One of our customers packs control sets for a large maker of ready-built model planes and 1/18 cars. Their price is talked down every year, and ours goes with it. They want a micro servo with metal gears from us, 200,000 a year. It may cost us 2.40 dollars at most, assembled and tested.

It has to work all day with 0.8 kg on a 10 mm horn, so 0.08 N m, and give 0.245 N m for a second. Unloaded it should turn at 600 deg/s. That's all at 6 V, drawing no more than 7.6 W. Some sets run on 4.8 V, where I need 0.216 N m and 500 deg/s. Travel is 120 degrees for pulses of 0.9 to 2.1 ms every 20 ms, with no more than 2 degrees of slop at the horn. If a rudder jams, the servo mustn't burn out, and it should still hold the working load. People also twist the horn by hand with the power off, and that mustn't wreck it. Dry weather only. Weight matters in a plane: 10 g.

It drops into their existing bay, a 23.6 x 12.4 mm cut-out with 2 mm screws 28.4 mm apart, and can stand 32 mm tall over everything. Their horns have a 20-tooth spline, 3.9 mm across, and an M2 screw. The lead is 180 mm long with a three-way JR plug. You know our shop: small gears and plastic mouldings. The finest metal teeth we can cut are module 0.3. Assembly is by hand at the benches, about 800 a day, so nobody has time to adjust anything by eye.

The designer's answer:

The bay fixes the plan. A body of 23.2 x 12 mm leaves 0.2 mm on each side of the cut-out, and walls of about 0.9 mm leave little more than 10 mm inside. Everything else follows from that width.

I start with the motor. A bought brushed can of 10 x 8 x 12 mm runs at 38,200 rpm at 6 V and stalls at 1.46 mN m and 1.3 A. A brushless motor would need a dearer controller, which 2.40 dollars won't carry. For 600 deg/s, or 100 rpm, the ratio may be 382 at most. For torque I expect the lead and the bridge to leave 1.41 mN m, and five greased meshes to pass about 61%, so the ratio must be at least 0.245 / (0.00141 x 0.61) = 285. I aim between the two, because the torque at 4.8 V needs more than 285.

**Five stages in a 12 mm case**

Four stages would save a gear. But 32 teeth of module 0.3 already measure 10 mm over the tips. Three such stages on 9-tooth pinions give 45:1. With one mesh fewer about 67% gets through, so 260:1 would do at 6 V, which leaves 5.8:1 for the first. Even at module 0.175 that takes a 58-tooth wheel on a 10-tooth pinion, 10.4 mm across in a room of 10.2 mm, so with that pinion four stages don't fit. Five do: 10:26, 9:30, 9:32, 10:31 and 9:32 make 340:1. With 25 teeth on the first wheel it would be 327:1, and at 4.8 V I'd expect about 0.215 N m, just short of the 0.216 asked.

The first stage is moulded, so our cutters don't limit it, and module 0.175 keeps its wheel under 5 mm. The motor's teeth push with only 1.46 / 0.875 = 1.7 N. With a form factor of about 0.3 that is 1.7 / (0.8 x 0.175 x 0.3) = 40 MPa. Moist nylon yields at about 50 MPa, and at less when warm, so the pinion must survive repeated hot stalls or get a stronger plastic. I use a nylon pinion on an acetal gear, whose own 9-tooth pinion pushes with 1.46 x 2.6 / 1.35 = 2.8 N. The next three wheels are hard aluminium to save weight, the output wheel is brass, and the last three pinions are steel.

At the output, 0.292 N m on a pitch radius of 4.8 mm is 61 N. Over 2.4 mm of face, with a form factor of about 0.45, the tooth root sees 61 / (2.4 x 0.3 x 0.45) = 188 MPa. That would strip nylon. Hard-drawn brass yields at about 310 MPa and carries it, and flanks of 25 degrees thicken the tooth's foot. A steel output gear would wear less, but brass bar turns, taps and hobs much faster, and the price decides. Its flanks will bed in under repeated stalls, which adds slop. That stays open: if the slop passes 2 degrees, this gear has to be steel.

The three intermediate wheels are turned from 7075 aluminium bar, reamed and hobbed. Their pinions are moulded from steel powder, because so small a pinion with a serrated spigot and a bore would take several cuts from bar. Each spigot is pressed through its wheel. The serrations are half a pitch wide, so the lands between them take the displaced aluminium.

**Two axes for four gears**

A motor lying flat would lower the case, but it needs a right-angle mesh. I stand it upright beside the sensor: 8 mm and 8.6 mm fit easily into 21.4 mm of inside length. The train lies on a deck above both. The second and fourth gears turn on a centre pin at x = 0.55. The third turns freely on the sensor shaft, directly under the output at x = -5.6. Only the first gear needs a pin of its own. The wheels overlap with 0.25 to 0.35 mm between their faces, and the whole servo is 28 mm tall.

The output runs in two plain bearings, a 4 mm bore in the tower of the top cover and the sensor shaft's 1.5 mm bore in the deck. The worst case at the tower is the tooth load of 67 N along the flank plus 29.2 N on a 10 mm horn, both pulling the same way: (67 x 6.3 + 29.2 x 12.2) / 9.05 = 86 N. Over 4 x 2.3 mm that is 9 MPa for a moment, and under 3 MPa at the working load. Greased nylon takes it, far below its yield. A ball bearing would run with less play, but it adds a bought part, and the price rules it out. A collar on the sensor shaft carries a push on the horn into the deck.

Slop comes mostly from the last mesh. Tooth backlash through the train adds up to 0.68 degrees at the horn. Play of 0.03 mm in both the output's and the fourth gear's bearings adds 0.06 / 4.8, or 0.7 degrees. The same play further up the train adds 0.3, and the centre pin's play of 0.02 mm in its upper socket up to 0.2. The running bores are reamed or broached to hold their 0.03 mm, those in nylon only after it has taken up its moisture.

**Sensing, stopping and jamming**

A bought carbon potentiometer snaps under the deck. Its rotor slides on two flats of the sensor shaft and floats, so it bears no load. The same flats at the upper end set the output gear's angle, so its zero needs no setting by hand. Control ends 60 degrees either side of the middle. At 95 degrees a hardened peg in the output wheel meets a rib in the tower, 10 degrees before the potentiometer's end. At 0.292 N m the peg presses with 0.292 / 0.0035 = 83 N.

A full stall would heat the small can with more than 7 W. After a second the controller falls back to about 0.38 A, which should still hold 0.292 x 0.38 / 1.26 = 0.088 N m. The copper then makes 0.38² x 4.6 = 0.7 W.

**Shells, board and lead**

There are three nylon shells, all injection moulded at this volume. The middle one carries the deck, with the seats of the motor, the sensor shaft and both pins in one mould half, so that the lower ends of all axes keep their distances. The pins' sockets then centre the top cover with the output's upper bearing. Six crush ribs hold the motor, and its flats take the torque. Four bought 1 x 17 mm screws pull all three shells together from below. The tabs belong to the top cover, and at worst, at stall with a 10 mm horn pointing to the lead's end, the nearer mounting screw takes 29.2 x 29.8 / 28.4 = 31 N sideways.

The board lies under the motor, with the motor's tags and the sensor's legs soldered straight into it, so neither needs a wire. The lead passes under the board. Two beads on the floor squeeze its 1.15 mm wires into 0.85 mm, about 9 mm short of the solder joints, to keep a tug from them. Their grip needs a pull test.

Assembly runs upward from the deck: pins, motor, sensor shaft, then the second, first, third and fourth gears. The output gear is pressed on the shaft, and the top cover goes on. Three pegs let it fit one way only. Then come the potentiometer from below, the board with its lead, the bottom cover, the screws and the label. For service the top cover comes off with the same four screws. The third, fourth and output gears overlap, so they lift out together.

**Check against the brief**

- Bay, screw pitch, horn, lead and plug: met, with 0.2 mm of room a side, holes 28.4 mm apart, a 20-tooth 3.9 mm spline with M2, and 180 mm to a three-way JR plug. Height: met, 28 mm.
- Mass: met on paper without the lead, missed with it. Shells 2.5 g, screws 0.5, gears and pins 3.0, motor 2.8, sensor and board 0.8 make 9.6 g before the lead, to be weighed. In brass, the second, third and fourth wheels would add 0.18 cm³ x 5.7 g/cm³ = 1.0 g and miss the 10 g even so. They are therefore cut from hard aluminium, but their wear on the acetal and steel pinions has to be tested. Lead and plug add about 1.4 g and make it 11.0 g, so I have to ask the buyer whether the 10 g include them.
- Peak torque at 6 V: about 0.292 N m on paper, to be tested, since it rests on the estimated efficiency. At 4.8 V I expect 0.215 x 26 / 25 = 0.224 N m with the 26-tooth first wheel, also to be tested.
- Speed: 38,200 / 340 x 6 = 674 deg/s at 6 V and about 519 at 4.8 V after friction. To be tested.
- Working load of 0.08 N m: within the motor's torque, which gives 0.292; wear and warming over whole days are to be tested.
- Power: with the lead and bridge in circuit about 1.26 A, or 7.6 W. That is right at the limit, to be tested. If some motors draw more, the controller has to cap the current.
- Travel: 120 degrees is inside the stops and the sensor's range; the pulse response is to be tested on the board.
- Slop: up to about 1.9 degrees with all plays taken up, so close to the limit. Errors of centre distance and wear come on top and have to be worked out. To be tested.
- Jam: the holding torque has little in hand, and the case may warm by nearly 40 degrees. Both are to be tested.
- Twisting by hand: the stops protect the sensor; the ribs and teeth are to be tested. The 83 N already put 83 / (1.5 x 1.4) = 40 MPa on a nylon rib, so if a harder twist crushes it, the peg must be thicker.
- Dry weather: met. There is no seal, so rain or fine dust can get in.
- Assembly without adjustment: met by the flats and pegs; the assembler only has to point the stop peg toward the lead and fit the sensor at mid travel. The neutral is to be checked at the final test.
- Cost: not costed, so the 2.40 dollars stay open until bought parts, our own parts, bench time and testing are added up. The brushed motor, plain bearings, carbon sensor and brass output serve it.

design.py (build123d, millimetres) builds the pieces and their assembly, and ends with product, the parts list, where each made piece names the folder of its shop programs. Its other words: bodies: what moves as one, the first standing still; joins: how the copies of a body hold; joints: a tree, each at 0 in the pose drawn; couples: gears, screws, belts and cables; cables: drawn only; order: each copy with the way it comes from, and how far; show: about six seconds of the product at work; yearly: how many are made in a year; spec: the ratings, loads, sizes and flows of such a product; drives: what moves each axis; tools: tool points with their payload. Part 1 of 2:

FILE: design.py
"""Analog micro servo of the 9 g class: three moulded shells, a five-stage spur train and a splined output."""

from collections import namedtuple
from math import acos, asin, atan2, cos, degrees, hypot, pi, radians, sin, sqrt, tan

from build123d import *


# ---- Case; heights stand above the underside
CASE_L, CASE_W, CASE_H = 23.2, 12, 24.8
LOWER_SEAM, DECK, SHOULDER, SPLINE_TOP = 5.3, 15.5, 21, 28
WALL, CORNER_R, EDGE_R, SMALL_R, DRAFT = 0.9, 0.4, 0.25, 0.14, 0.5
SLOPE = tan(radians(DRAFT))
CORNER_FILL = (2.7, 2.1)  # the lower shells' inside corners carry the screws
LEAD_IN = 0.15

# ---- Case screws and locating pegs
SCREW_X, SCREW_Y = 10.5, 4.85
SCREW_D, SCREW_L, SCREW_PITCH, HEAD_D, HEAD_H = 1, 17, 0.3, 1.8, 0.7
CLEAR_D, PILOT_D, PILOT_DEPTH, SCREW_BOSS_D = 1.1, 0.8, 3.3, 2.4
SCREWS = [(i * SCREW_X, j * SCREW_Y) for i in (-1, 1) for j in (-1, 1)]
PEG_X, PEG_Y, PEG_HOLE_D, PEG_L, PEG_PLAY = 9.25, 5.15, 0.85, 1.5, 0.12
PEGS = [(-PEG_X, -PEG_Y), (-PEG_X, PEG_Y), (PEG_X, PEG_Y)]  # three, so that the cover goes on one way only; the pins' sockets then centre it

# ---- Top cover
TOWER_D, LOBE_D, WAIST_R, WEB_TOP = 11.88, 6, 0.9, 22.6  # the tower is flush with the walls at its foot
TOWER_BORE = 10.5
COLLAR_D, COLLAR_H, PIP_D, PIP_H = 5.4, 0.3, 1.7, 0.5
DIMPLE_AT, DIMPLE_D, DIMPLE_DEPTH = (-2.1, 1.8), 1.6, 0.15
ROOF_FROM, ROOF_DROP = 2.5, 1
ROOF_R = ((CASE_L / 2 - ROOF_FROM) ** 2 + ROOF_DROP**2) / (2 * ROOF_DROP)
RECESS_X, RECESS_L, RECESS_W, RECESS_DEPTH = 7.95, 5.9, 10, 0.15
LABEL_L, LABEL_W, LABEL_T, LABEL_R = 5.4, 9.6, 0.1, 1
TAB_SPAN, TAB_W, TAB_Z, TAB_T, TAB_R = 32.4, 11, 16.5, 1.5, 0.9
TAB_RIM, TAB_POCKET, TAB_BOSS_D = 0.7, 0.5, 3.5
MOUNT_PITCH, MOUNT_D = 28.4, 2.1  # for the 2 mm screws of a micro servo bay
EJECTOR_X, EJECTOR_Y, EJECTOR_D, EJECTOR_DEPTH = 13.7, 3.3, 2, 0.1
BOSS_FILL = (2.8, 1.3)  # joins each screw boss to the wall and carries the peg
KEEPER_D = 1.8  # the stub over the first gear
BUSH_D, PIN_BOSS_D, STOP_RIB_T, STOP_SEAT = 5.2, 2.6, 0.9, 0.5

# ---- Middle case
DECK_T = 1.2
UNDER_DECK = DECK - DECK_T
LATCH_X, LATCH_W, LATCH_T, LATCH_Y, BARB, BARB_H = -4.6, 2.2, 0.6, 5, 0.35, 0.6
VENT_X, VENT_Y, VENT_L, VENT_W = 4.15, 4.65, 1.7, 0.6
PARTITION_T, PARTITION_H, PILOT_H, MOTOR_PLAY = 0.8, 3, 0.8, 0.08
BACK_RIB_T, BACK_RIB_X, BACK_RIB_PITCH = 1, -10, 2.2
CRUSH, CRUSH_R, MOTOR_RIB_Y = 0.08, 0.2, 2  # ribs that are flattened as a part is pushed home
LIP_L, LIP_T, LIP_H, LIP_PLAY = 11, 0.4, 0.6, 0.05

# ---- Bottom cover
FLOOR_T = 0.75
NOTCH_X, NOTCH_Y, NOTCH_H, NOTCH_R = 9.2, 3.45, 1.2, 1.2
SLOT_W, SLOT_X, SLOT_CHAMFER, TONGUE_PLAY = 3.6, -9.9, 0.4, 0.05
BEADS_X, BEAD_R = (-9.45, -8.55), 0.4
STEP_PLAY = 0.3  # under the board: more than motor, board and shells can stray together

# ---- Gear train, from the motor to the output: 340 to 1
Gear = namedtuple("Gear", "module teeth shift backlash pressure_angle", defaults=[20])
MOTOR_PINION, FIRST_WHEEL = Gear(0.175, 10, 0.3, 0.01), Gear(0.175, 26, -0.3, 0.03)
FIRST_PINION, SECOND_WHEEL = Gear(0.3, 9, 0.35, 0.01), Gear(0.3, 30, -0.35, 0.03)
SECOND_PINION, THIRD_WHEEL = Gear(0.3, 9, 0.35, 0.01), Gear(0.3, 32, -0.35, 0.03)
THIRD_PINION, FOURTH_WHEEL = Gear(0.3, 10, 0.3, 0.01), Gear(0.3, 31, -0.3, 0.03)
# Flanks of 25 deg give the output's brass teeth a thick foot
FOURTH_PINION, OUTPUT_WHEEL = Gear(0.3, 9, 0.2, 0.01, 25), Gear(0.3, 32, -0.2, 0.03, 25)


def centres(pinion, wheel):
    return pinion.module * ((pinion.teeth + wheel.teeth) / 2 + pinion.shift + wheel.shift)


def tip_d(gear):
    return gear.module * (gear.teeth + 2 + 2 * gear.shift)


def root_d(gear):
    return gear.module * (gear.teeth - 2.5 + 2 * gear.shift)


def third_corner(a, b, from_a, from_b):
    """The point on the +y side at these distances from two points on the x axis."""
    along = (from_a**2 - from_b**2 + (b - a) ** 2) / (2 * (b - a))
    return a + along, sqrt(from_a**2 - along**2)


OUTPUT_X, MOTOR_X = -5.6, 6.8
CENTRE_X = OUTPUT_X + centres(FOURTH_PINION, OUTPUT_WHEEL)
OUTPUT_AT, CENTRE_AT, MOTOR_AT = (OUTPUT_X, 0), (CENTRE_X, 0), (MOTOR_X, 0)
IDLER_AT = third_corner(CENTRE_X, MOTOR_X, centres(FIRST_PINION, SECOND_WHEEL), centres(MOTOR_PINION, FIRST_WHEEL))

END_PLAY, TOP_PLAY = 0.05, 0.15  # under each gear, and between each stack and the top cover
# Every running bore is reamed or broached after moulding, and every axle is ground
RUN_PLAY, SEAT_PLAY, MOULD_PLAY, PRESS, LIGHT_PRESS, EDGE_BREAK = 0.03, 0.02, 0.1, 0.03, 0.02, 0.1
CENTRE_BORE, SENSOR_BORE, IDLER_BORE = 1.2, 1.5, 0.8
THRUST_D, THRUST_T = 2.4, 0.4  # the sensor shaft's collar, which puts a push on the horn into the deck

# A steel pinion's spigot, with a serration under each tooth, is pressed through its aluminium wheel and stands out below as a thrust face
BITE = 0.08
SERRATION_SHARE = 0.5  # of the pitch: narrow serrations sink into the aluminium, and the spigot's bore keeps its size
Cluster = namedtuple("Cluster", "wheel pinion bore seat stand_off wheel_t pinion_l")
SECOND = Cluster(SECOND_WHEEL, SECOND_PINION, CENTRE_BORE, 2, 0.1, 0.8, 1.15)
THIRD = Cluster(THIRD_WHEEL, THIRD_PINION, SENSOR_BORE, 2.5, 0.75, 0.8, 1.8)
FOURTH = Cluster(FOURTH_WHEEL, FOURTH_PINION, CENTRE_BORE, 2, 0.2, 1.4, 3.25)


def cluster_h(cluster):
    return cluster.stand_off + cluster.wheel_t + cluster.pinion_l


TRAIN_Z = DECK + END_PLAY
FOURTH_Z = TRAIN_Z + cluster_h(SECOND) + END_PLAY
THIRD_Z = TRAIN_Z + THRUST_T + END_PLAY
OUTPUT_Z = THIRD_Z + cluster_h(THIRD) + END_PLAY
FIRST_PINION_L, FIRST_WHEEL_T = 1.15, 0.8
MOTOR_PINION_Z, MOTOR_PINION_L, MOTOR_HUB_D, MOTOR_HUB_H, MOTOR_GRIP = 15.65, 2.8, 2.3, 0.7, 1.9

# ---- Output gear; heights stand above its own thrust face
HUB_D, HUB_H, OUTPUT_T = 3.2, 0.1, 2.4
JOURNAL_BORE, JOURNAL_TOP, JOURNAL_CHAMFER, NECK_W, SPLINE_CHAMFER = 4, 5.4, 0.2, 0.5, 0.4
JOURNAL_D, NECK_D = JOURNAL_BORE - RUN_PLAY, 3.3
SPLINE_TEETH, SPLINE_D, SPLINE_ROOT_D = 20, 3.9, 3.4  # the 20-tooth spline of micro servo horns
OUTPUT_H = SPLINE_TOP - OUTPUT_Z
BUSH_Z = OUTPUT_Z + HUB_H + OUTPUT_T + TOP_PLAY  # the foot of the cover's bush
HORN_THREAD, HORN_PITCH, HORN_DEPTH, HORN_MOUTH = 2, 0.4, 4, 2.3  # M2 horn screw
HORN_CORE = HORN_THREAD - HORN_PITCH
# Both ends of the sensor shaft have the same two flats; they lie along the stop peg's radius, so mid travel is the potentiometer's middle
FLATS, FLATS_L, SHAFT_CHAMFER = 1, 2.3, 0.25
SLOT_L, SLOT_PILOT, SLOT_MOUTH = 2.5, 0.95, 1.15  # the broached slot that takes the upper end
TRAVEL, STOP_ANGLE = 60, 95  # each way: under control, and to the stop ribs
STOP_R, STOP_D, STOP_PROUD, STOP_HOLE, STOP_MOUTH = 3.5, 1.5, 1.7, 1.1, 1.25  # stop peg
STOP_SHANK_L = OUTPUT_T - EDGE_BREAK

# ---- Pins
CENTRE_PIN_D, CENTRE_PIN_L, CENTRE_PIN_Z = CENTRE_BORE - RUN_PLAY, 11, 13.2
IDLER_PIN_D, IDLER_PIN_L, IDLER_PIN_Z = IDLER_BORE - RUN_PLAY, 3.8, 14.75
SENSOR_D = SENSOR_BORE - RUN_PLAY

# ---- Motor: flat can 10 x 8, 12 long over its rear bearing
MOTOR_D, MOTOR_FLATS, MOTOR_L, CAP_L = 10, 8, 11.5, 1.3
NOSE_D, REAR_D, REAR_H, MOTOR_SHAFT_D, MOTOR_KNURL = 3.5, 3, 0.5, 1, 12
TAG_Y, TAG_W, TAG_T, TAG_L = 3.2, 0.9, 0.2, 1.3
CAN_T, MAGNET_L, MAGNET_W, AIR_GAP = 0.35, 7, 5.6, 0.2
ARMATURE_D, STACK_L, STACK_Z, COIL_END, COMMUTATOR_D, BRUSH_T = 6.6, 5.5, -7.5, 1, 1.8, 0.1

# ---- Potentiometer
POT_L, POT_W, POT_H, POT_CORNER, POT_WELL_D, POT_FLOOR = 8.6, 8.6, 4.2, 1.6, 7, 1.1
POT_ROTOR_D, POT_ROTOR_H, POT_HUB_D = 6.4, 1.7, 3
POT_PLAY, WIPER_GAP, SHOULDER_GAP = 0.1, 0.3, 0.4  # beside, under and over the rotor: more than the output can move, so that it bears no load
POT_Z = UNDER_DECK - POT_H
LEG_X, LEG_PITCH, LEG_D = 1.9, 2, 0.5
SENSOR_Z = POT_Z + POT_FLOOR + POT_ROTOR_H + SHOULDER_GAP - FLATS_L
SENSOR_L = OUTPUT_Z + FLATS_L - SENSOR_Z

# ---- Control board
BOARD_L, BOARD_W, BOARD_T, BOARD_CORNER = 21, 9.6, 0.8, 2.3
BOARD_Z = UNDER_DECK - MOTOR_L - BOARD_T
REAR_HOLE_D, TAG_HOLE_D, LEG_HOLE_D = 3.2, 1.1, 0.7
LEAD_X, LEAD_PITCH, LEAD_HOLE_D = 0.4, 1.6, 0.6
TAGS = [(MOTOR_X, j * TAG_Y) for j in (-1, 1)]
LEGS = [(LEG_X, j * LEG_PITCH) for j in (-1, 0, 1)]
LEAD_ENDS = [(LEAD_X, j * LEAD_PITCH) for j in (1, 0, -1)]

# ---- Lead, 180 long, and its JR plug: three sockets at 2.54
WIRE_D = 1.15
COIL_AT, COIL_HEADING, COIL_R, COIL_PITCH, COIL_TURNS = (-16.6, 0.8), 198, 3, 8.4, 7
PLUG_X, PLUG_Y = -58, 2
PLUG_L, PLUG_W, PLUG_T, PLUG_PITCH, PLUG_KEY = 14, 7.9, 2.6, 2.54, 0.6
CONTACT_L, CONTACT_W = 11, 1.6

UP = (Align.CENTER, Align.CENTER, Align.MIN)
DOWN = (Align.CENTER, Align.CENTER, Align.MAX)


# ---- Outlines that several pieces share
def polar(radius, angle):
    return radius * cos(angle), radius * sin(angle)


def gear_outline(gear):
    """Involute teeth with round roots, the first on +x; each flank is the arc through three points of its involute."""
    alpha = radians(gear.pressure_angle)
    pitch_r = gear.module * gear.teeth / 2
    base_r, root_r, tip_r = pitch_r * cos(alpha), root_d(gear) / 2, tip_d(gear) / 2
    thickness = gear.module * (pi / 2 + 2 * gear.shift * tan(alpha)) - gear.backlash

    def half_angle(radius):
        roll = acos(min(base_r / radius, 1))
        return thickness / (2 * pitch_r) + tan(alpha) - alpha - tan(roll) + roll

    foot_r = max(base_r, root_r + 0.4 * gear.module)
    flank = [(r, half_angle(r)) for r in (foot_r, 0.6 * foot_r + 0.4 * tip_r, tip_r)]
    foot, tip, step = flank[0][1], flank[2][1], 2 * pi / gear.teeth
    with BuildSketch() as outline:
        with BuildLine():
            for at in (k * step for k in range(gear.teeth)):
                for side in (-1, 1):
                    ThreePointArc(*[polar(r, at + side * half) for r, half in flank])
                ThreePointArc(polar(tip_r, at - tip), polar(tip_r, at), polar(tip_r, at + tip))
                ThreePointArc(polar(foot_r, at + foot), polar(root_r, at + step / 2), polar(foot_r, at + step - foot))
        make_face()
    return outline.sketch


def spline_corners():
    """Straight serrations; each tip takes a third of the pitch."""
    tooth = ((SPLINE_ROOT_D, -0.44), (SPLINE_D, -0.17), (SPLINE_D, 0.17), (SPLINE_ROOT_D, 0.44))
    return [polar(d / 2, 2 * pi * (k + share) / SPLINE_TEETH) for k in range(SPLINE_TEETH) for d, share in tooth]


def serration(root, tip, count):
    """The corners of a straight knurl between two diameters."""
    return [polar((tip, root)[k % 2] / 2, k * pi / count) for k in range(2 * count)]


def narrow_serration(root, tip, count):
    """The same with a land between the teeth, which takes the metal that they push aside."""
    tooth = ((root, -SERRATION_SHARE / 2), (tip, 0), (root, SERRATION_SHARE / 2))
    return [polar(d / 2, 2 * pi * (k + share) / count) for k in range(count) for d, share in tooth]


def two_flats(d, across):
    """A round section with two flats along x."""
    with BuildSketch() as outline:
        Circle(d / 2)
        Rectangle(2 * d, across, mode=Mode.INTERSECT)
    return outline.sketch


def case_outline(inset=0):
    with BuildSketch() as outline:
        RectangleRounded(CASE_L - 2 * inset, CASE_W - 2 * inset, CORNER_R)
    return outline.sketch


def cut_corners(length, width, along, across):
    """The corners of a rectangle whose four corners are cut off."""
    x, y = length / 2, width / 2
    half = [(x, across - y), (x, y - across), (x - along, y), (along - x, y)]
    return half + [(-u, -v) for u, v in half]


BOARD_OUTLINE = cut_corners(BOARD_L, BOARD_W, BOARD_CORNER, BOARD_CORNER)


def room_outline(inset=0):
    """The inside of the two lower shells."""
    with BuildSketch() as outline:
        Polygon(*cut_corners(CASE_L - 2 * (WALL + inset), CASE_W - 2 * (WALL + inset), *CORNER_FILL), align=None)
        fillet(outline.vertices(), 0.5)
    return outline.sketch


def motor_outline(play=0):
    with BuildSketch() as outline:
        Circle(MOTOR_D / 2 + play)
        Rectangle(MOTOR_FLATS + 2 * play, 2 * MOTOR_D, mode=Mode.INTERSECT)
        fillet(outline.vertices().filter_by(lambda v: abs(v.Y) > 1), 0.4)
    return outline.sketch


def tower_outline(tower_d, lobe_d):
    with BuildSketch() as outline:
        with Locations(OUTPUT_AT):
            Circle(tower_d / 2)
        with Locations(CENTRE_AT):
            Circle(lobe_d / 2)
        fillet(outline.vertices().filter_by(lambda v: abs(v.Y) > 1), WAIST_R)
    return outline.sketch


def web_outline(tower_d, lobe_d):
    """The trapezium between the common tangents of tower and lobe."""
    lean = acos((tower_d - lobe_d) / 2 / (CENTRE_X - OUTPUT_X))
    (x0, y0), (x1, y1) = polar(tower_d / 2, lean), polar(lobe_d / 2, lean)
    with BuildSketch() as outline:
        Polygon((OUTPUT_X + x0, -y0), (CENTRE_X + x1, -y1), (CENTRE_X + x1, y1), (OUTPUT_X + x0, y0), align=None)
    return outline.sketch


def over_roof(depth=0, start=ROOF_FROM, end=CASE_L):
    """Side view of all that lies over the top cover's curved roof, lowered by depth."""
    radius = ROOF_R - depth
    arc = [(x, SHOULDER - DECK - ROOF_R + sqrt(radius**2 - (x - ROOF_FROM) ** 2)) for x in (start, (start + end) / 2, end)]
    with BuildSketch(Plane.XZ) as outline:
        with BuildLine():
            ThreePointArc(*arc)
            Polyline(arc[2], (end, CASE_H), (start, CASE_H), arc[0])
        make_face()
    return outline.sketch


def facing_down(z, at=(0, 0)):
    return Plane((*at, z), x_dir=(1, 0, 0), z_dir=(0, 0, -1))


def top_rim(part):
    return part.edges().group_by(Axis.Z)[-1]


# ---- Shells
def top_cover_room():
    """The gear room, less the bush, the bosses and the stop ribs that hang from its ceiling."""
    ceiling = CASE_H - WALL - DECK
    with BuildPart() as room:
        with BuildSketch():
            Polygon(*cut_corners(CASE_L - 2 * WALL, CASE_W - 2 * WALL, *BOSS_FILL), align=None)
            with Locations(*SCREWS):
                Circle(SCREW_BOSS_D / 2, mode=Mode.SUBTRACT)
        extrude(amount=SHOULDER - WALL - DECK, taper=DRAFT)
        extrude(over_roof(WALL), CASE_W, both=True, mode=Mode.SUBTRACT)
        extrude(tower_outline(TOWER_BORE, LOBE_D - 2 * WALL), ceiling, taper=DRAFT)
        extrude(web_outline(TOWER_BORE - 0.05, LOBE_D - 2 * WALL - 0.05), WEB_TOP - WALL - DECK, taper=DRAFT)
        # Relief in the side wall for the first wheel
        with Locations(IDLER_AT):
            Cylinder(tip_d(FIRST_WHEEL) / 2 + TOP_PLAY, FIRST_PINION_L + FIRST_WHEEL_T + 0.5, align=UP)
        # Bush, pin boss and the idler's keeper reach down to the gears and set their end play
        bush_foot = BUSH_Z - DECK
        boss_foot = FOURTH_Z + cluster_h(FOURTH) + TOP_PLAY - DECK
        keeper_foot = TRAIN_Z + FIRST_PINION_L + FIRST_WHEEL_T + TOP_PLAY - DECK
        for at, d, foot in ((OUTPUT_AT, BUSH_D, bush_foot), (CENTRE_AT, PIN_BOSS_D, boss_foot), (IDLER_AT, KEEPER_D, keeper_foot)):
            with BuildSketch(facing_down(ceiling, at)):
                Circle(d / 2)
            extrude(amount=ceiling - foot, taper=DRAFT, mode=Mode.SUBTRACT)
        # Two ribs take the stop peg in a hollow before the potentiometer reaches its ends
        rib_foot = bush_foot + 0.1
        for side in (-1, 1):
            with Locations(Location((OUTPUT_X, 0, rib_foot), side * (180 - STOP_ANGLE))):
                with Locations((TOWER_D / 3, -side * (STOP_D + STOP_RIB_T - STOP_SEAT) / 2)):
                    Box(TOWER_D / 3, STOP_RIB_T + STOP_SEAT, ceiling, align=UP, mode=Mode.SUBTRACT)
                with Locations((STOP_R, side * PRESS)):
                    Cylinder(STOP_D / 2 + 0.05, ceiling - rib_foot, align=UP)
    return room.part


def tower_web(height):
    with BuildPart() as web:
        extrude(web_outline(TOWER_D - 0.03, LOBE_D - 0.03), height, taper=DRAFT)
        fillet(top_rim(web), EDGE_R)
    return web.part


def tower_blend():
    """The cove round the foot of tower, web and lobe, on a plinth that is sunk into the roof."""
    tower_d, lobe_d = TOWER_D - 0.08, LOBE_D - 0.08
    with BuildPart() as blend:
        for grow, height in ((2 * EDGE_R + 0.04, -EDGE_R), (0, 2 * EDGE_R)):
            with BuildSketch():
                add(web_outline(tower_d + grow, lobe_d + grow))
                for at, d in ((OUTPUT_AT, tower_d), (CENTRE_AT, lobe_d)):
                    with Locations(at):
                        Circle((d + grow) / 2)
            extrude(amount=height)
        fillet(blend.faces().filter_by(Plane.XY).sort_by(Axis.Z)[1].inner_wires()[0].edges(), EDGE_R)
        extrude(case_outline(0.09), 1, both=True, mode=Mode.INTERSECT)
    return blend.part


def make_top_cover():
    """Origin in the middle of the rim."""
    shoulder, top, tab = SHOULDER - DECK, CASE_H - DECK, TAB_Z - DECK
    with BuildPart() as cover:
        extrude(case_outline(), shoulder, taper=DRAFT)
        extrude(over_roof(), CASE_W, both=True, mode=Mode.SUBTRACT)
        fillet(cover.edges().filter_by(lambda e: e.bounding_box().min.Z > tab and abs(e.center().X - ROOF_FROM) > 0.01), EDGE_R)
        # Tower over the output gear, lobe over the centre pin, and the web between them
        foot = Plane.XY.offset(shoulder - 0.5)
        extrude(foot * tower_outline(TOWER_D, LOBE_D), top - shoulder + 0.5, taper=DRAFT)
        fillet(top_rim(cover), EDGE_R)
        add(foot * tower_web(WEB_TOP - SHOULDER + 0.5))
        add(Pos(0, 0, shoulder - 0.03) * tower_blend())
        for at, d, h in ((OUTPUT_AT, COLLAR_D, COLLAR_H), (CENTRE_AT, PIP_D, PIP_H)):
            with Locations((*at, top)):
                Cylinder(d / 2, h, align=UP)
            fillet(cover.edges(Select.LAST).filter_by(GeomType.CIRCLE).filter_by(lambda e: abs(e.radius - d / 2) < 1e-4), SMALL_R)
        with Locations((*DIMPLE_AT, top)):
            Cone(DIMPLE_D / 3, DIMPLE_D / 2, DIMPLE_DEPTH, align=DOWN, mode=Mode.SUBTRACT)
        extrude(over_roof(RECESS_DEPTH, RECESS_X - RECESS_L / 2, RECESS_X + RECESS_L / 2), RECESS_W / 2, both=True, mode=Mode.SUBTRACT)
        # Mounting tabs, pocketed underneath
        with BuildSketch(Plane.XY.offset(tab)):
            RectangleRounded(TAB_SPAN, TAB_W, TAB_R)
        extrude(amount=TAB_T, taper=DRAFT)
        fillet(cover.edges().filter_by_position(Axis.Z, tab + TAB_T - 0.01, tab + TAB_T + 0.01).filter_by(lambda e: abs(e.center().X) > CASE_L / 2), SMALL_R)
        # A cove runs along the root of each tab
        root_x = CASE_L / 2 - (tab + TAB_T) * SLOPE - 0.02
        with BuildSketch(Plane.XZ.shift_origin((0, 0, tab + TAB_T - 0.02))):
            Rectangle(2 * (root_x + EDGE_R), EDGE_R, align=(Align.CENTER, Align.MIN))
            with Locations((0, EDGE_R)), GridLocations(2 * (root_x + EDGE_R), 0, 2, 1):
                Circle(EDGE_R, mode=Mode.SUBTRACT)
        extrude(amount=TAB_W / 2 - EDGE_R, both=True)
        with BuildSketch(Plane.XY.offset(tab)):
            RectangleRounded(TAB_SPAN - 2 * TAB_RIM, TAB_W - 2 * TAB_RIM, 0.3)
            Rectangle(CASE_L, CASE_W, mode=Mode.SUBTRACT)
            with GridLocations(MOUNT_PITCH, 0, 2, 1):
                Circle(TAB_BOSS_D / 2, mode=Mode.SUBTRACT)
        extrude(amount=TAB_POCKET, mode=Mode.SUBTRACT)
        with Locations((0, 0, tab + TAB_POCKET)), GridLocations(2 * EJECTOR_X, 2 * EJECTOR_Y, 2, 2):
            Cylinder(EJECTOR_D / 2, EJECTOR_DEPTH, align=DOWN)
        with GridLocations(MOUNT_PITCH, 0, 2, 1):
            Cylinder(MOUNT_D / 2, top, align=UP, mode=Mode.SUBTRACT)
        fillet(cover.edges(Select.LAST).filter_by(GeomType.CIRCLE).group_by(Axis.Z)[-1], SMALL_R)
        add(top_cover_room(), mode=Mode.SUBTRACT)
        # The output's plain bearing, the sockets of both pins and the screws' pilot holes
        for at, d, depth, mouth in (
            (OUTPUT_AT, JOURNAL_BORE, 2 * top, EDGE_R),
            (CENTRE_AT, CENTRE_PIN_D + SEAT_PLAY, CENTRE_PIN_Z + CENTRE_PIN_L + 0.2 - DECK, EDGE_R),
            (IDLER_AT, IDLER_PIN_D + SEAT_PLAY, IDLER_PIN_Z + IDLER_PIN_L + 0.2 - DECK, LEAD_IN),
        ):
            with Locations(at):
                Cylinder(d / 2, depth, align=UP, mode=Mode.SUBTRACT)
            chamfer(cover.edges(Select.LAST).filter_by(GeomType.CIRCLE).sort_by(Axis.Z)[0], mouth)
        with Locations(*SCREWS):
            Cylinder(PILOT_D / 2, PILOT_DEPTH, align=UP, mode=Mode.SUBTRACT)
            Cone(CLEAR_D / 2, PILOT_D / 2, LEAD_IN, align=UP, mode=Mode.SUBTRACT)
        with Locations(*PEGS):
            Cylinder((PEG_HOLE_D - PEG_PLAY) / 2, PEG_L, align=DOWN)
        chamfer(cover.edges().group_by(Axis.Z)[0], LEAD_IN)
    return cover.part


def make_middle_case():
    """Origin in the middle of the lower rim."""
    deck, under = DECK - LOWER_SEAM, UNDER_DECK - LOWER_SEAM
    with BuildPart() as case:
        extrude(case_outline(), deck, taper=DRAFT)
        extrude(room_outline(), under, taper=DRAFT, mode=Mode.SUBTRACT)
        # Partition and pocket take the motor's torque on its flats
        with BuildSketch(facing_down(under)), Locations((MOTOR_X - (MOTOR_FLATS + PARTITION_T) / 2, 0)):
            Rectangle(PARTITION_T, CASE_W - WALL)
        extrude(amount=PARTITION_H, taper=DRAFT)
        extrude(Pos(MOTOR_AT) * motor_outline(under * SLOPE + MOTOR_PLAY), under, taper=DRAFT, mode=Mode.SUBTRACT)
        # Six crush ribs with pointed ends grip the motor's can
        off = CRUSH_R - CRUSH
        with Locations((*MOTOR_AT, under - PARTITION_H)):
            for ribs in (GridLocations(MOTOR_FLATS + 2 * off, 2 * MOTOR_RIB_Y, 2, 2), GridLocations(0, MOTOR_D + 2 * off, 1, 2)):
                with ribs:
                    Cone(CRUSH, CRUSH_R, PILOT_H, align=UP)
                    with Locations((0, 0, PILOT_H)):
                        Cylinder(CRUSH_R, PARTITION_H - PILOT_H, align=UP)
        # Under the deck: the potentiometer's pilot ring, the sensor shaft's bearing and the centre pin's boss
        with BuildSketch(Plane.XY.offset(under)), Locations(OUTPUT_AT):
            Circle((POT_WELL_D - MOULD_PLAY) / 2)
            Circle((POT_WELL_D - MOULD_PLAY) / 2 - 0.7, mode=Mode.SUBTRACT)
            Circle(SENSOR_BORE / 2 + 0.8)
            with PolarLocations(POT_WELL_D / 2 + CRUSH - CRUSH_R, 6):
                Circle(CRUSH_R)
        extrude(amount=-PILOT_H)
        with Locations((CENTRE_X, 0, under)):
            boss_h, to_partition = UNDER_DECK - CENTRE_PIN_Z + 0.8, MOTOR_X - (MOTOR_FLATS + PARTITION_T) / 2 - CENTRE_X
            Cylinder(PIN_BOSS_D / 2, boss_h, align=DOWN)
            Box(to_partition, PIN_BOSS_D, boss_h, align=(Align.MIN, Align.CENTER, Align.MAX))
        # Two ribs back the board where the bottom cover's beads press the lead against it
        with BuildSketch(facing_down(under, (BACK_RIB_X, 0))), GridLocations(0, BACK_RIB_PITCH, 1, 2):
            Rectangle(BACK_RIB_T, BACK_RIB_T, align=(Align.MAX, Align.CENTER))
        extrude(amount=MOTOR_L, taper=DRAFT)
        # The tongue closes the bottom cover's slot down to the lead
        with BuildSketch(facing_down(0)), Locations(((WALL - CASE_L) / 2, 0)):
            Rectangle(WALL, SLOT_W - 2 * TONGUE_PLAY)
        extrude(amount=LOWER_SEAM - BOARD_Z, taper=DRAFT)
        with GridLocations(0, CASE_W - 2 * WALL, 1, 2):
            Box(LIP_L + 2 * LIP_PLAY, 2 * (LIP_T + LIP_PLAY), LIP_H + 0.1, align=UP, mode=Mode.SUBTRACT)
        # Seats of the motor, the sensor shaft and both pins, all in one mould half
        with Locations(Plane.XY.offset(deck)):
            with Locations(MOTOR_AT):
                Hole((NOSE_D + SEAT_PLAY) / 2, DECK_T)
            for at, d, depth in (
                (OUTPUT_AT, SENSOR_BORE, deck),
                (CENTRE_AT, CENTRE_PIN_D - LIGHT_PRESS, DECK - CENTRE_PIN_Z),
                (IDLER_AT, IDLER_PIN_D - LIGHT_PRESS, DECK - IDLER_PIN_Z),
            ):
                with Locations(at):
                    CounterSinkHole(d / 2, d / 2 + LEAD_IN, depth, 90)
            with Locations(*PEGS):
                Hole(PEG_HOLE_D / 2, PEG_L + 0.1)
            # Windows for the potentiometer's latches, each with a ledge for the barb
            for side in (-1, 1):
                with Locations((LATCH_X, side * (LATCH_Y - 0.55))):
                    Box(LATCH_W + 0.2, 1.2, DECK_T, align=DOWN, mode=Mode.SUBTRACT)
                with Locations((LATCH_X, side * LATCH_Y)):
                    Box(LATCH_W + 0.2, 2 * BARB + 0.2, BARB_H + 0.2, align=DOWN, mode=Mode.SUBTRACT)
                with Locations((VENT_X, side * VENT_Y)):
                    Box(VENT_L, VENT_W, DECK_T, align=DOWN, mode=Mode.SUBTRACT)
        # The long screw holes taper from both ends
        with Locations(*[(x, y, deck / 2) for x, y in SCREWS]):
            Cone(CLEAR_D / 2, CLEAR_D / 2 + SLOPE * deck / 2, deck / 2, align=UP, mode=Mode.SUBTRACT)
            Cone(CLEAR_D / 2 + SLOPE * deck / 2, CLEAR_D / 2, deck / 2, align=DOWN, mode=Mode.SUBTRACT)
    return case.part


def corner_notches(wall=0):
    """The four notches for the screw heads, grown by a wall."""
    with BuildSketch() as notches, GridLocations(CASE_L + CASE_W, 2 * CASE_W, 2, 2):
        RectangleRounded(CASE_L + CASE_W - 2 * (NOTCH_X - wall), 2 * (CASE_W - NOTCH_Y + wall), NOTCH_R + wall)
    return notches.sketch


def bottom_cover_room():
    """The room for board and motor, with a step over each notch, and the lead's slot."""
    step = BOARD_Z - STEP_PLAY
    with BuildPart() as room:
        extrude(facing_down(LOWER_SEAM) * room_outline(), LOWER_SEAM - step, taper=DRAFT)
        extrude(facing_down(LOWER_SEAM, MOTOR_AT) * motor_outline(0.1), LOWER_SEAM - BOARD_Z - 0.4, taper=DRAFT)
        with BuildSketch(facing_down(step)):
            add(room_outline(0.05))
            add(corner_notches(BOARD_Z - NOTCH_H), mode=Mode.SUBTRACT)
            with Locations((SLOT_X + 0.7, 0)):
                Rectangle(CASE_L, CASE_W, align=(Align.MAX, Align.CENTER), mode=Mode.SUBTRACT)
        extrude(amount=step - FLOOR_T)
        with BuildSketch(facing_down(LOWER_SEAM)), Locations((-CASE_L / 2, 0)):
            Rectangle(CASE_L + 2 * SLOT_X + 2.4, SLOT_W)
        extrude(amount=LOWER_SEAM - FLOOR_T, taper=DRAFT)
        with BuildSketch(facing_down(FLOOR_T)), Locations((-CASE_L / 2, 0)):
            Rectangle(CASE_L + 2 * SLOT_X, SLOT_W - 2 * (LOWER_SEAM - FLOOR_T) * SLOPE)
        extrude(amount=FLOOR_T, taper=DRAFT)
        # Two beads grip the lead against the board, well short of its solder joints
        with Locations(*[(x, 0, FLOOR_T) for x in BEADS_X]):
            Cylinder(BEAD_R, SLOT_W, rotation=(90, 0, 0), mode=Mode.SUBTRACT)
    return room.part


def make_bottom_cover():
    """Origin in the middle of the underside."""
    with BuildPart() as cover:
        extrude(facing_down(LOWER_SEAM) * case_outline(), LOWER_SEAM, taper=DRAFT)
        # The cable end is bevelled, and each corner is notched for a screw head
        with BuildSketch(Plane.XZ):
            Polygon((SLOT_X, 0), (-CASE_L / 2, NOTCH_H - 0.1), (-CASE_L / 2, 0), align=None)
        extrude(amount=CASE_W, both=True, mode=Mode.SUBTRACT)
        extrude(corner_notches(), NOTCH_H, mode=Mode.SUBTRACT)
        fillet(cover.edges().group_by(Axis.Z)[0], 0.2)
        add(bottom_cover_room(), mode=Mode.SUBTRACT)
        # The floor's edge is chamfered where the lead bends over it
        with BuildSketch(Plane.XZ), Locations((SLOT_X, 0)):
            RegularPolygon(SLOT_CHAMFER, 4)
        extrude(amount=SLOT_W / 2 - LOWER_SEAM * SLOPE, both=True, mode=Mode.SUBTRACT)
        # Two lips find the middle case's rebates
        with GridLocations(0, CASE_W - 2 * WALL + LIP_T, 1, 2), Locations((0, 0, LOWER_SEAM)):
            Box(LIP_L, LIP_T, LIP_H, align=UP)
        chamfer(top_rim(cover).filter_by(Axis.X).group_by(lambda e: abs(e.center().Y))[-1], LEAD_IN)
        with Locations(*SCREWS):
            Cylinder(CLEAR_D / 2, LOWER_SEAM, align=UP, mode=Mode.SUBTRACT)
    return cover.part


def make_label():
    """Self-adhesive film that follows the roof; origin in the middle of its underside."""
    radius = ROOF_R - RECESS_DEPTH
    with BuildPart() as label:
        with BuildSketch(Plane.XZ), Locations((0, -radius)):
            Circle(radius + LABEL_T)
            Circle(radius, mode=Mode.SUBTRACT)
        extrude(amount=LABEL_W, both=True)
        with BuildSketch():
            RectangleRounded(LABEL_L, LABEL_W, LABEL_R)
        extrude(amount=1, both=True, mode=Mode.INTERSECT)
    return label.part


# ---- Gears; each stands on its lower face
def make_motor_pinion():
    bore = MOTOR_SHAFT_D - LIGHT_PRESS
    with BuildPart() as pinion:
        extrude(gear_outline(MOTOR_PINION), MOTOR_PINION_L)
        Cylinder(MOTOR_HUB_D / 2, MOTOR_HUB_H, align=UP)
        with Locations(facing_down(0)):
            CounterSinkHole(bore / 2, bore / 2 + EDGE_BREAK, MOTOR_GRIP, 90)
    return pinion.part


def make_first_gear():
    with BuildPart() as gear:
        extrude(gear_outline(FIRST_PINION), FIRST_PINION_L)
        extrude(Plane.XY.offset(FIRST_PINION_L) * gear_outline(FIRST_WHEEL), FIRST_WHEEL_T)
        with Locations(facing_down(0)):
            CounterSinkHole(IDLER_BORE / 2, IDLER_BORE / 2 + EDGE_BREAK, counter_sink_angle=90)
    return gear.part


def aluminium_wheel(cluster):
    with BuildPart() as wheel:
        extrude(gear_outline(cluster.wheel), cluster.wheel_t)
        with Locations((0, 0, cluster.wheel_t)):
            CounterSinkHole(cluster.seat / 2, cluster.seat / 2 + EDGE_BREAK, counter_sink_angle=90)
    return wheel.part


def steel_pinion(cluster):
    spigot_l, seat_r = cluster.stand_off + cluster.wheel_t, cluster.seat / 2
    with BuildPart() as pinion:
        with BuildSketch():
            Polygon(*narrow_serration(cluster.seat - BITE, cluster.seat + 2 * BITE, cluster.pinion.teeth), align=None)
        extrude(amount=spigot_l)
        Cone(seat_r - EDGE_BREAK, seat_r - EDGE_BREAK + spigot_l / 2, spigot_l, align=UP, mode=Mode.INTERSECT)
        extrude(Plane.XY.offset(spigot_l) * gear_outline(cluster.pinion), cluster.pinion_l)
        with Locations(facing_down(0), Plane.XY.offset(cluster_h(cluster))):
            CounterSinkHole(cluster.bore / 2, cluster.bore / 2 + EDGE_BREAK, counter_sink_angle=90)
    return pinion.part


def make_second_wheel():
    return aluminium_wheel(SECOND)


def make_second_pinion():
    return steel_pinion(SECOND)


def make_third_wheel():
    return aluminium_wheel(THIRD)


def make_third_pinion():
    return steel_pinion(THIRD)


def make_fourth_wheel():
    return aluminium_wheel(FOURTH)


def make_fourth_pinion():
    return steel_pinion(FOURTH)


def make_output_gear():
    spline_foot, spline_r = JOURNAL_TOP + NECK_W, SPLINE_D / 2
    with BuildPart() as gear:
        with BuildSketch(Plane.XY.offset(spline_foot)):
            Polygon(*spline_corners(), align=None)
        extrude(amount=OUTPUT_H - spline_foot)
        Cone(spline_r + OUTPUT_H - SPLINE_CHAMFER, spline_r - SPLINE_CHAMFER, OUTPUT_H, align=UP, mode=Mode.INTERSECT)
        with BuildSketch(Plane.XZ):
            with BuildLine():
                Polyline(
                    (0, 0), (HUB_D / 2, 0), (HUB_D / 2, HUB_H), (JOURNAL_D / 2, HUB_H), (JOURNAL_D / 2, JOURNAL_TOP - JOURNAL_CHAMFER),
                    (JOURNAL_D / 2 - JOURNAL_CHAMFER, JOURNAL_TOP), (NECK_D / 2, JOURNAL_TOP), (NECK_D / 2, spline_foot), (0, spline_foot), close=True,
                )
            make_face()
        revolve(axis=Axis.Z)
        extrude(Plane.XY.offset(HUB_H) * gear_outline(OUTPUT_WHEEL), OUTPUT_T)
        # The horn screw's thread enters from above, and the sensor shaft's flats from below
        with Locations((0, 0, OUTPUT_H)):
            CounterSinkHole(HORN_THREAD / 2, HORN_MOUTH / 2, HORN_DEPTH, 90)
            Hole(HORN_CORE / 2, OUTPUT_H - SLOT_L)
        with Locations(facing_down(0)):
            CounterSinkHole(SLOT_PILOT / 2, SLOT_MOUTH / 2, SLOT_L, 90)
        extrude(two_flats(SENSOR_D - LIGHT_PRESS, FLATS - LIGHT_PRESS), SLOT_L, mode=Mode.SUBTRACT)
        with Locations((-STOP_R, 0, HUB_H + OUTPUT_T)):
            CounterSinkHole(STOP_HOLE / 2, STOP_MOUTH / 2, OUTPUT_T, 90)
    return gear.part


# ---- Pins; each stands on its lower end
def plain_pin(d, length):
    with BuildPart() as pin:
        Cylinder(d / 2, length, align=UP)
        chamfer(pin.edges().filter_by(GeomType.CIRCLE), EDGE_BREAK)
    return pin.part


def make_centre_pin():
    return plain_pin(CENTRE_PIN_D, CENTRE_PIN_L)


def make_idler_pin():
    return plain_pin(IDLER_PIN_D, IDLER_PIN_L)


def make_stop_peg():
    """Its knurled shank is pressed into the output wheel as far as the head, which meets the stop ribs."""
    with BuildPart() as peg:
        Cylinder((STOP_HOLE + PRESS) / 2, STOP_SHANK_L, align=UP)
        with Locations((0, 0, STOP_SHANK_L)):
            Cylinder(STOP_D / 2, STOP_PROUD, align=UP)
        chamfer([peg.edges().sort_by(Axis.Z)[end] for end in (0, -1)], EDGE_BREAK)
    return peg.part


def make_sensor_shaft():
    """Axle of the third gear, and lower journal and thrust collar of the output, which is pressed on its upper flats as far as their steps.

    The lower flats slide in the potentiometer's rotor.
    """
    with BuildPart() as shaft:
        Cylinder(SENSOR_D / 2, SENSOR_L, align=UP)
        chamfer(shaft.edges().filter_by(GeomType.CIRCLE), SHAFT_CHAMFER)
        with Locations((0, 0, TRAIN_Z - SENSOR_Z)):
            Cylinder(THRUST_D / 2, THRUST_T, align=UP)
        with Locations((0, 0, 0), (0, 0, SENSOR_L - FLATS_L)), GridLocations(0, FLATS + SENSOR_D, 1, 2):
            Box(SENSOR_D, SENSOR_D, FLATS_L, align=UP, mode=Mode.SUBTRACT)
    return shaft.part


def make_board():
    """Origin under the middle of the case, on the underside."""
    with BuildPart() as board:
        with BuildSketch():
            Polygon(*BOARD_OUTLINE, align=None)
            for places, d in (([MOTOR_AT], REAR_HOLE_D), (TAGS, TAG_HOLE_D), (LEGS, LEG_HOLE_D), (LEAD_ENDS, LEAD_HOLE_D)):
                with Locations(*places):
                    Circle(d / 2, mode=Mode.SUBTRACT)
        extrude(amount=BOARD_T)
    return board.part


# ---- Bought parts. The motor's origin is the middle of its front face.
def make_motor_can():
    with BuildPart() as can:
        extrude(motor_outline(), CAP_L - MOTOR_L)
        fillet(top_rim(can), 0.3)
        extrude(Plane.XY.offset(-CAN_T) * motor_outline(-CAN_T), -MOTOR_L, mode=Mode.SUBTRACT)
        Hole(MOTOR_SHAFT_D / 2 + 0.02)
    return can.part


def make_motor_magnet():
    """One of two ferrite shells, on the can's round sides."""
    with BuildPart() as magnet:
        with BuildSketch(Plane.XY.offset(STACK_Z + STACK_L / 2)):
            Circle(MOTOR_D / 2 - CAN_T)
            Circle(ARMATURE_D / 2 + AIR_GAP, mode=Mode.SUBTRACT)
            Rectangle(MAGNET_W, MOTOR_D, align=(Align.CENTER, Align.MIN), mode=Mode.INTERSECT)
        extrude(amount=MAGNET_L / 2, both=True)
    return magnet.part


def make_motor_nose():
    """The sintered bronze front bearing, which also centres the motor."""
    with BuildPart() as nose:
        Cylinder(NOSE_D / 2, DECK_T, align=UP)
        chamfer(top_rim(nose), 0.2)
        Hole(MOTOR_SHAFT_D / 2 + 0.02)
    return nose.part


def make_motor_cap():
    """Rear bearing and brush holder."""
    with BuildPart() as cap:
        extrude(Plane.XY.offset(-MOTOR_L) * motor_outline(), CAP_L)
        with Locations((0, 0, -MOTOR_L)):
            Cylinder(REAR_D / 2, REAR_H, align=DOWN)
            Cylinder(MOTOR_SHAFT_D / 2 + 0.02, CAP_L, align=UP, mode=Mode.SUBTRACT)
            with GridLocations(0, 2 * TAG_Y, 1, 2):
                Box(TAG_W, TAG_T, CAP_L, align=UP, mode=Mode.SUBTRACT)
    return cap.part


def make_motor_tag():
    """Solder tag and the brush leaf that lies on the commutator."""
    with BuildPart() as tag:
        with Locations((0, TAG_Y, -MOTOR_L - TAG_L)):
            Box(TAG_W, TAG_T, TAG_L + CAP_L + 1, align=UP)
        with BuildSketch(Plane.XY.offset(CAP_L - MOTOR_L + 0.3)):
            with Locations((0, TAG_Y)):
                Rectangle(COMMUTATOR_D / 2 + BRUSH_T, TAG_T, align=(Align.MIN, Align.CENTER))
            with Locations((COMMUTATOR_D / 2, TAG_Y)):
                Rectangle(BRUSH_T, TAG_Y + 0.6, align=(Align.MIN, Align.MAX))
        extrude(amount=0.7)
    return tag.part


def make_motor_rotor():
    """Shaft, knurled under the pinion's hub, commutator and three wound poles."""
    with BuildPart() as rotor:
        with Locations((0, 0, END_PLAY - MOTOR_L)):
            Cylinder(MOTOR_SHAFT_D / 2, MOTOR_L - END_PLAY + MOTOR_PINION_Z + MOTOR_GRIP - UNDER_DECK, align=UP)
        chamfer(top_rim(rotor), EDGE_BREAK)
        with BuildSketch(Plane.XY.offset(MOTOR_PINION_Z - UNDER_DECK)):
            Polygon(*serration(MOTOR_SHAFT_D - BITE, MOTOR_SHAFT_D + 2 * BITE - LIGHT_PRESS, MOTOR_KNURL), align=None)
        extrude(amount=MOTOR_HUB_H)
        with Locations((0, 0, CAP_L - MOTOR_L + END_PLAY)):
            Cylinder(COMMUTATOR_D / 2, MOTOR_L - CAP_L - CAN_T - 2 * END_PLAY, align=UP)
        with BuildSketch(Plane.XY.offset(STACK_Z)):
            Circle(ARMATURE_D / 2)
            Circle(ARMATURE_D / 2 - 0.5, mode=Mode.SUBTRACT)
            with PolarLocations(ARMATURE_D / 2, 3, 60):
                Rectangle(2, 1, mode=Mode.SUBTRACT)
            with PolarLocations(0, 3):
                Rectangle(ARMATURE_D / 2 - 0.2, 0.9, align=(Align.MIN, Align.CENTER))
        extrude(amount=STACK_L)
        with BuildSketch(Plane.YZ.offset(0.8)) as coil, Locations((0, STACK_Z + STACK_L / 2)):
            SlotOverall(STACK_L + 2 * COIL_END, 2.4, rotation=90)
        for turn in (0, 120, 240):
            extrude(coil.sketch.rotate(Axis.Z, turn), 1.6)
    return rotor.part

def make_pot_housing():
    """Origin on the axis, at its underside."""
    latch_x, barb_z = LATCH_X - OUTPUT_X, DECK - BARB_H - 0.1 - POT_Z
    with BuildPart() as housing:
        with BuildSketch():
            Polygon(*cut_corners(POT_L, POT_W, POT_CORNER, POT_CORNER), align=None)
        extrude(amount=POT_H)
        with Locations((0, 0, POT_H)):
            CounterBoreHole(POT_HUB_D / 2 + POT_PLAY, POT_WELL_D / 2, POT_H - POT_FLOOR)
        with Locations((latch_x, 0, 0.8)), GridLocations(0, POT_W, 1, 2):
            Box(LATCH_W + 0.4, 0.7, POT_H, align=UP, mode=Mode.SUBTRACT)
        with BuildSketch(Plane.YZ.offset(latch_x)):
            inner = LATCH_Y - LATCH_T
            Polygon(
                (POT_W / 2, 0), (LATCH_Y, 0), (LATCH_Y, barb_z), (LATCH_Y + BARB, barb_z), (LATCH_Y + BARB, barb_z + 0.1),
                (LATCH_Y - 0.1, barb_z + BARB_H), (inner, barb_z + BARB_H), (inner, 0.8), (POT_W / 2, 0.8), align=None,
            )
            mirror(about=Plane.YZ)
        extrude(amount=LATCH_W / 2, both=True)
    return housing.part


def make_pot_leg():
    """Origin where it leaves the housing."""
    reach, drop = LEG_X - OUTPUT_X - POT_L / 2, POT_Z + POT_FLOOR / 2 - BOARD_Z + 0.5
    with BuildPart() as leg:
        with BuildLine():
            FilletPolyline((0, 0, 0), (reach, 0, 0), (reach, 0, -drop), radius=0.8)
        with BuildSketch(Plane.YZ):
            Circle(LEG_D / 2)
        sweep()
    return leg.part


def make_pot_rotor():
    """Its slot slides on the shaft's flats without lash."""
    with BuildPart() as rotor:
        Cylinder(POT_HUB_D / 2, POT_FLOOR + POT_ROTOR_H, align=UP)
        with Locations((0, 0, POT_FLOOR + WIPER_GAP)):
            Cylinder(POT_ROTOR_D / 2, POT_ROTOR_H - WIPER_GAP, align=UP)
        extrude(two_flats(SENSOR_D + POT_PLAY, FLATS), POT_H, mode=Mode.SUBTRACT)
        chamfer(rotor.faces().sort_by(Axis.Z)[-1].inner_wires()[0].edges(), SHAFT_CHAMFER)
    return rotor.part


def make_case_screw():
    """Origin under the head; the shank points to -z."""
    with BuildPart() as screw:
        Cylinder(HEAD_D / 2, HEAD_H, align=UP)
        fillet(top_rim(screw), 0.4)
        for turn in (0, 90):
            with BuildSketch(Plane.XZ.rotated((0, 0, turn))):
                Polygon((-0.2, 0.1), (0.2, 0.1), (0.7, HEAD_H), (-0.7, HEAD_H), align=None)
            extrude(amount=0.15, both=True, mode=Mode.SUBTRACT)
        Cylinder(SCREW_D / 2, SCREW_L, align=DOWN)
        chamfer(screw.edges().sort_by(Axis.Z)[0], 0.2)
    return screw.part


def make_plug():
    """Origin in the middle of the face where the wires enter; it points to -x. Two bevelled edges key it."""
    with BuildPart() as plug:
        Box(PLUG_L, PLUG_W, PLUG_T, align=(Align.MAX, Align.CENTER, Align.CENTER))
        chamfer(top_rim(plug).filter_by(Axis.X), PLUG_KEY)
        with GridLocations(0, PLUG_PITCH, 1, 3):
            Box(2 * (PLUG_L - 1), CONTACT_W, CONTACT_W, mode=Mode.SUBTRACT)
            Box(2 * PLUG_L, 0.9, 0.9, mode=Mode.SUBTRACT)
            with Locations((-PLUG_L / 2 - 1, 0)):
                Box(3, CONTACT_W - 0.2, PLUG_T, align=UP, mode=Mode.SUBTRACT)
    return plug.part


def make_plug_contact():
    with BuildPart() as contact:
        Box(CONTACT_L, CONTACT_W, CONTACT_W, align=(Align.MIN, Align.CENTER, Align.CENTER))
        Box(CONTACT_L, 0.65, 0.65, mode=Mode.SUBTRACT)
    return contact.part


# ---- Places
def meshed(at, gear, mate_at, mate, mate_turn):
    """The turn that puts a gear's gap against its mate's tooth."""
    toward = degrees(atan2(at[1] - mate_at[1], at[0] - mate_at[0]))
    return toward + 180 + 180 / gear.teeth - (mate_turn - toward) * mate.teeth / gear.teeth


FOURTH_TURN = meshed(CENTRE_AT, FOURTH_PINION, OUTPUT_AT, OUTPUT_WHEEL, 0)
THIRD_TURN = meshed(OUTPUT_AT, THIRD_PINION, CENTRE_AT, FOURTH_WHEEL, FOURTH_TURN)
SECOND_TURN = meshed(CENTRE_AT, SECOND_PINION, OUTPUT_AT, THIRD_WHEEL, THIRD_TURN)
FIRST_TURN = meshed(IDLER_AT, FIRST_PINION, CENTRE_AT, SECOND_WHEEL, SECOND_TURN)
MOTOR_TURN = meshed(MOTOR_AT, MOTOR_PINION, IDLER_AT, FIRST_WHEEL, FIRST_TURN)
LABEL_TILT = degrees(asin((RECESS_X - ROOF_FROM) / ROOF_R))
LABEL_PLACE = Pos(ROOF_FROM, 0, SHOULDER - ROOF_R) * Rot(0, LABEL_TILT, 0) * Pos(0, 0, ROOF_R - RECESS_DEPTH)
PLUG_PLACE = Location((PLUG_X, PLUG_Y, PLUG_T / 2), 180)


def ribbon():
    """Stations of the lead from the board to the plug: the middle wire's place and heading, and the step to the brown wire."""
    x, y, z = Vector(1, 0, 0), Vector(0, 1, 0), Vector(0, 0, 1)
    axis = Vector(*polar(1, radians(COIL_HEADING)))
    side, lead, level = axis.cross(z), COIL_PITCH / (2 * pi), BOARD_Z - WIRE_D / 2
    way = [(Vector(at, 0, level), -x, y * pitch) for at, pitch in ((LEAD_X, LEAD_PITCH), (LEAD_X - 4, WIRE_D), (-CASE_L / 2, WIRE_D))]
    way.append((Vector(COIL_AT[0] + 0.6, 1.2, level + 0.3), Vector(-3, 2, 1), Vector(-0.6, 0.6, 0.55) * WIRE_D))
    for angle in (k * pi / 3 for k in range(2, 6 * COIL_TURNS + 1)):
        at = Vector(*COIL_AT, WIRE_D / 2 + COIL_R) + axis * lead * angle + (side * sin(angle) - z * cos(angle)) * COIL_R
        way.append((at, axis * lead + (side * cos(angle) + z * sin(angle)) * COIL_R, axis * WIRE_D * hypot(1, lead / COIL_R)))
    far = way[-1][0].X - 3
    way += [(Vector(far, PLUG_Y - 9, WIRE_D / 2), y, -x * WIRE_D), (Vector(far + 9, PLUG_Y, WIRE_D / 2), x, y * WIRE_D)]
    return way + [(Vector(at, PLUG_Y, PLUG_T / 2), x, y * PLUG_PITCH) for at in (PLUG_X - 1, PLUG_X + PLUG_L - 1 - CONTACT_L)]


def wire(lane):
    return [["case", list(at + across * lane), list(heading.normalized())] for at, heading, across in ribbon()]


if __name__ == "__main__":
    screw, magnet, tag, leg, contact = make_case_screw(), make_motor_magnet(), make_motor_tag(), make_pot_leg(), make_plug_contact()
    assembly = Compound(children=[
        Location((0, 0, LOWER_SEAM)) * make_middle_case(),  # Middle case-1
        Location((0, 0, DECK)) * make_top_cover(),  # Top cover-1
        Location((0, 0, 0)) * make_bottom_cover(),  # Bottom cover-1
        LABEL_PLACE * make_label(),  # Label-1
        *[Location((x, y, NOTCH_H), (180, 0, 0)) * screw for x, y in SCREWS],  # Case screw
        Location((*MOTOR_AT, UNDER_DECK)) * make_motor_can(),  # Motor can-1
        Location((*MOTOR_AT, UNDER_DECK)) * make_motor_nose(),  # Motor nose-1
        Location((*MOTOR_AT, UNDER_DECK)) * make_motor_cap(),  # Motor cap-1
        *[Location((*MOTOR_AT, UNDER_DECK), turn) * magnet for turn in (0, 180)],  # Motor magnet
        *[Location((*MOTOR_AT, UNDER_DECK), turn) * tag for turn in (0, 180)],  # Motor tag
        Location((*MOTOR_AT, UNDER_DECK)) * make_motor_rotor(),  # Motor rotor-1
        Location((*MOTOR_AT, MOTOR_PINION_Z), MOTOR_TURN) * make_motor_pinion(),  # Motor pinion-1
        Location((*IDLER_AT, IDLER_PIN_Z)) * make_idler_pin(),  # Idler pin-1
        Location((*CENTRE_AT, CENTRE_PIN_Z)) * make_centre_pin(),  # Centre pin-1
        Location((*IDLER_AT, TRAIN_Z), FIRST_TURN) * make_first_gear(),  # First gear-1
        Location((*CENTRE_AT, TRAIN_Z + SECOND.stand_off), SECOND_TURN) * make_second_wheel(),  # Second wheel-1
        Location((*CENTRE_AT, TRAIN_Z), SECOND_TURN) * make_second_pinion(),  # Second pinion-1
        Location((*OUTPUT_AT, THIRD_Z + THIRD.stand_off), THIRD_TURN) * make_third_wheel(),  # Third wheel-1
        Location((*OUTPUT_AT, THIRD_Z), THIRD_TURN) * make_third_pinion(),  # Third pinion-1
        Location((*CENTRE_AT, FOURTH_Z + FOURTH.stand_off), FOURTH_TURN) * make_fourth_wheel(),  # Fourth wheel-1
        Location((*CENTRE_AT, FOURTH_Z), FOURTH_TURN) * make_fourth_pinion(),  # Fourth pinion-1
        Location((*OUTPUT_AT, OUTPUT_Z)) * make_output_gear(),  # Output gear-1
        Location((OUTPUT_X - STOP_R, 0, OUTPUT_Z + HUB_H + OUTPUT_T - STOP_SHANK_L)) * make_stop_peg(),  # Stop peg-1
        Location((*OUTPUT_AT, SENSOR_Z)) * make_sensor_shaft(),  # Sensor shaft-1
        Location((*OUTPUT_AT, POT_Z)) * make_pot_housing(),  # Potentiometer housing-1
        Location((*OUTPUT_AT, POT_Z)) * make_pot_rotor(),  # Potentiometer rotor-1
        *[Location((OUTPUT_X + POT_L / 2, y, POT_Z + POT_FLOOR / 2)) * leg for _, y in LEGS],  # Potentiometer leg
        Location((0, 0, BOARD_Z)) * make_board(),  # Control board-1
        PLUG_PLACE * make_plug(),  # Plug-1
        *[PLUG_PLACE * Pos(1 - PLUG_L, j * PLUG_PITCH, 0) * contact for j in (-1, 0, 1)],  # Plug contact
    ])


def hinge(name, at, **more):
    return {"name": name, "type": "hinge", "on": "case", "moves": name, "at": [*at, DECK], "axis": [0, 0, 1], **more}


def stage(follows, drive, pinion, wheel, between):
    return {"follows": follows, "drive": drive, "ratio": -wheel.teeth / pinion.teeth, "between": between}


def put(*copies, way=1, travel=15):
    return {"put": list(copies), "from": [0, 0, way], "travel": travel}


MOTOR = "brushed iron-core DC motor M10, 10 x 8 x 12, 6 V, 38200 rpm, 1.46 mNm and 1.3 A at stall, knurled 1 mm shaft"
POT = "servo potentiometer 5 kOhm linear, carbon track, 210 deg, snap-in, floating rotor for a 1.5 mm shaft with 1 mm flats"
PLUG = "JR servo plug, 3 sockets at 2.54 mm, 6 V 3 A, crimped to the 180 mm lead"
MOTOR_PARTS = ["Motor can-1", "Motor nose-1", "Motor cap-1", "Motor magnet-1", "Motor magnet-2", "Motor tag-1", "Motor tag-2", "Motor rotor-1"]
POT_LEGS = [f"Potentiometer leg-{n}" for n in (1, 2, 3)]

product = {
    "name": "Analog micro servo with metal gears",
    "yearly": 200000,
    "pieces": {
        "Middle case": {"folder": "middle_case", "material": "PA6", "finish": "black plastic"},
        "Top cover": {"folder": "top_cover", "material": "PA6", "finish": "black plastic"},
        "Bottom cover": {"folder": "bottom_cover", "material": "PA6", "finish": "black plastic"},
        "Label": {"folder": "label", "material": "PET", "finish": "black plastic"},
        "Motor pinion": {"folder": "motor_pinion", "material": "PA6", "finish": "white plastic"},
        "First gear": {"folder": "first_gear", "material": "acetal (POM)", "finish": "white plastic"},
        "Second wheel": {"folder": "second_wheel", "material": "aluminium 7075-T6", "finish": "aluminium"},
        "Third wheel": {"folder": "third_wheel", "material": "aluminium 7075-T6", "finish": "aluminium"},
        "Fourth wheel": {"folder": "fourth_wheel", "material": "aluminium 7075-T6", "finish": "aluminium"},
        "Second pinion": {"folder": "second_pinion", "material": "alloy steel 42CrMo4", "finish": "steel"},
        "Third pinion": {"folder": "third_pinion", "material": "alloy steel 42CrMo4", "finish": "steel"},
        "Fourth pinion": {"folder": "fourth_pinion", "material": "alloy steel 42CrMo4", "finish": "steel"},
        "Output gear": {"folder": "output_gear", "material": "brass C360", "finish": "brass"},
        "Stop peg": {"folder": "stop_peg", "material": "stainless steel 420", "finish": "stainless steel"},
        "Centre pin": {"folder": "centre_pin", "material": "stainless steel 420", "finish": "stainless steel"},
        "Idler pin": {"folder": "idler_pin", "material": "stainless steel 420", "finish": "stainless steel"},
        "Sensor shaft": {"folder": "sensor_shaft", "material": "stainless steel 420", "finish": "stainless steel"},
        "Control board": {"folder": "control_board", "material": "FR4", "finish": "green"},
        "Case screw": {
            "bought": "thread-forming screw for plastics PB 1 x 17, pan head, cross recess PH00", "material": "steel", "finish": "nickel",
            "threads": [{"male": True, "d": SCREW_D, "pitch": -SCREW_PITCH, "from": [0, 0, 4 - SCREW_L], "to": [0, 0, -SCREW_L]}],
        },
        "Motor can": {"bought": MOTOR, "material": "steel", "finish": "zinc steel"},
        "Motor magnet": {"bought": MOTOR, "material": "ferrite", "finish": "black", "grams": 0.25},
        "Motor nose": {"bought": MOTOR, "material": "bronze", "finish": "copper", "grams": 0.08},
        "Motor cap": {"bought": MOTOR, "material": "PA6", "finish": "black plastic", "grams": 0.15},
        "Motor tag": {"bought": MOTOR, "material": "brass", "finish": "tin"},
        "Motor rotor": {"bought": MOTOR, "material": "steel", "finish": "steel", "grams": 0.9},
        "Potentiometer housing": {"bought": POT, "material": "PA6", "finish": "#4fc04f plastic", "grams": 0.25},
        "Potentiometer rotor": {"bought": POT, "material": "acetal (POM)", "finish": "black plastic", "grams": 0.08},
        "Potentiometer leg": {"bought": POT, "material": "brass", "finish": "tin", "grams": 0.02},
        "Plug": {"bought": PLUG, "material": "PA6", "finish": "black plastic", "grams": 0.2},
        "Plug contact": {"bought": PLUG, "material": "phosphor bronze", "finish": "gold", "grams": 0.05},
    },
    "bodies": {
        "case": ["Middle case-1"],
        "output": ["Output gear-1", "Stop peg-1", "Sensor shaft-1", "Potentiometer rotor-1"],
        "fourth gear": ["Fourth wheel-1", "Fourth pinion-1"],
        "third gear": ["Third wheel-1", "Third pinion-1"],
        "second gear": ["Second wheel-1", "Second pinion-1"],
        "first gear": ["First gear-1"],
        "rotor": ["Motor rotor-1", "Motor pinion-1"],
    },
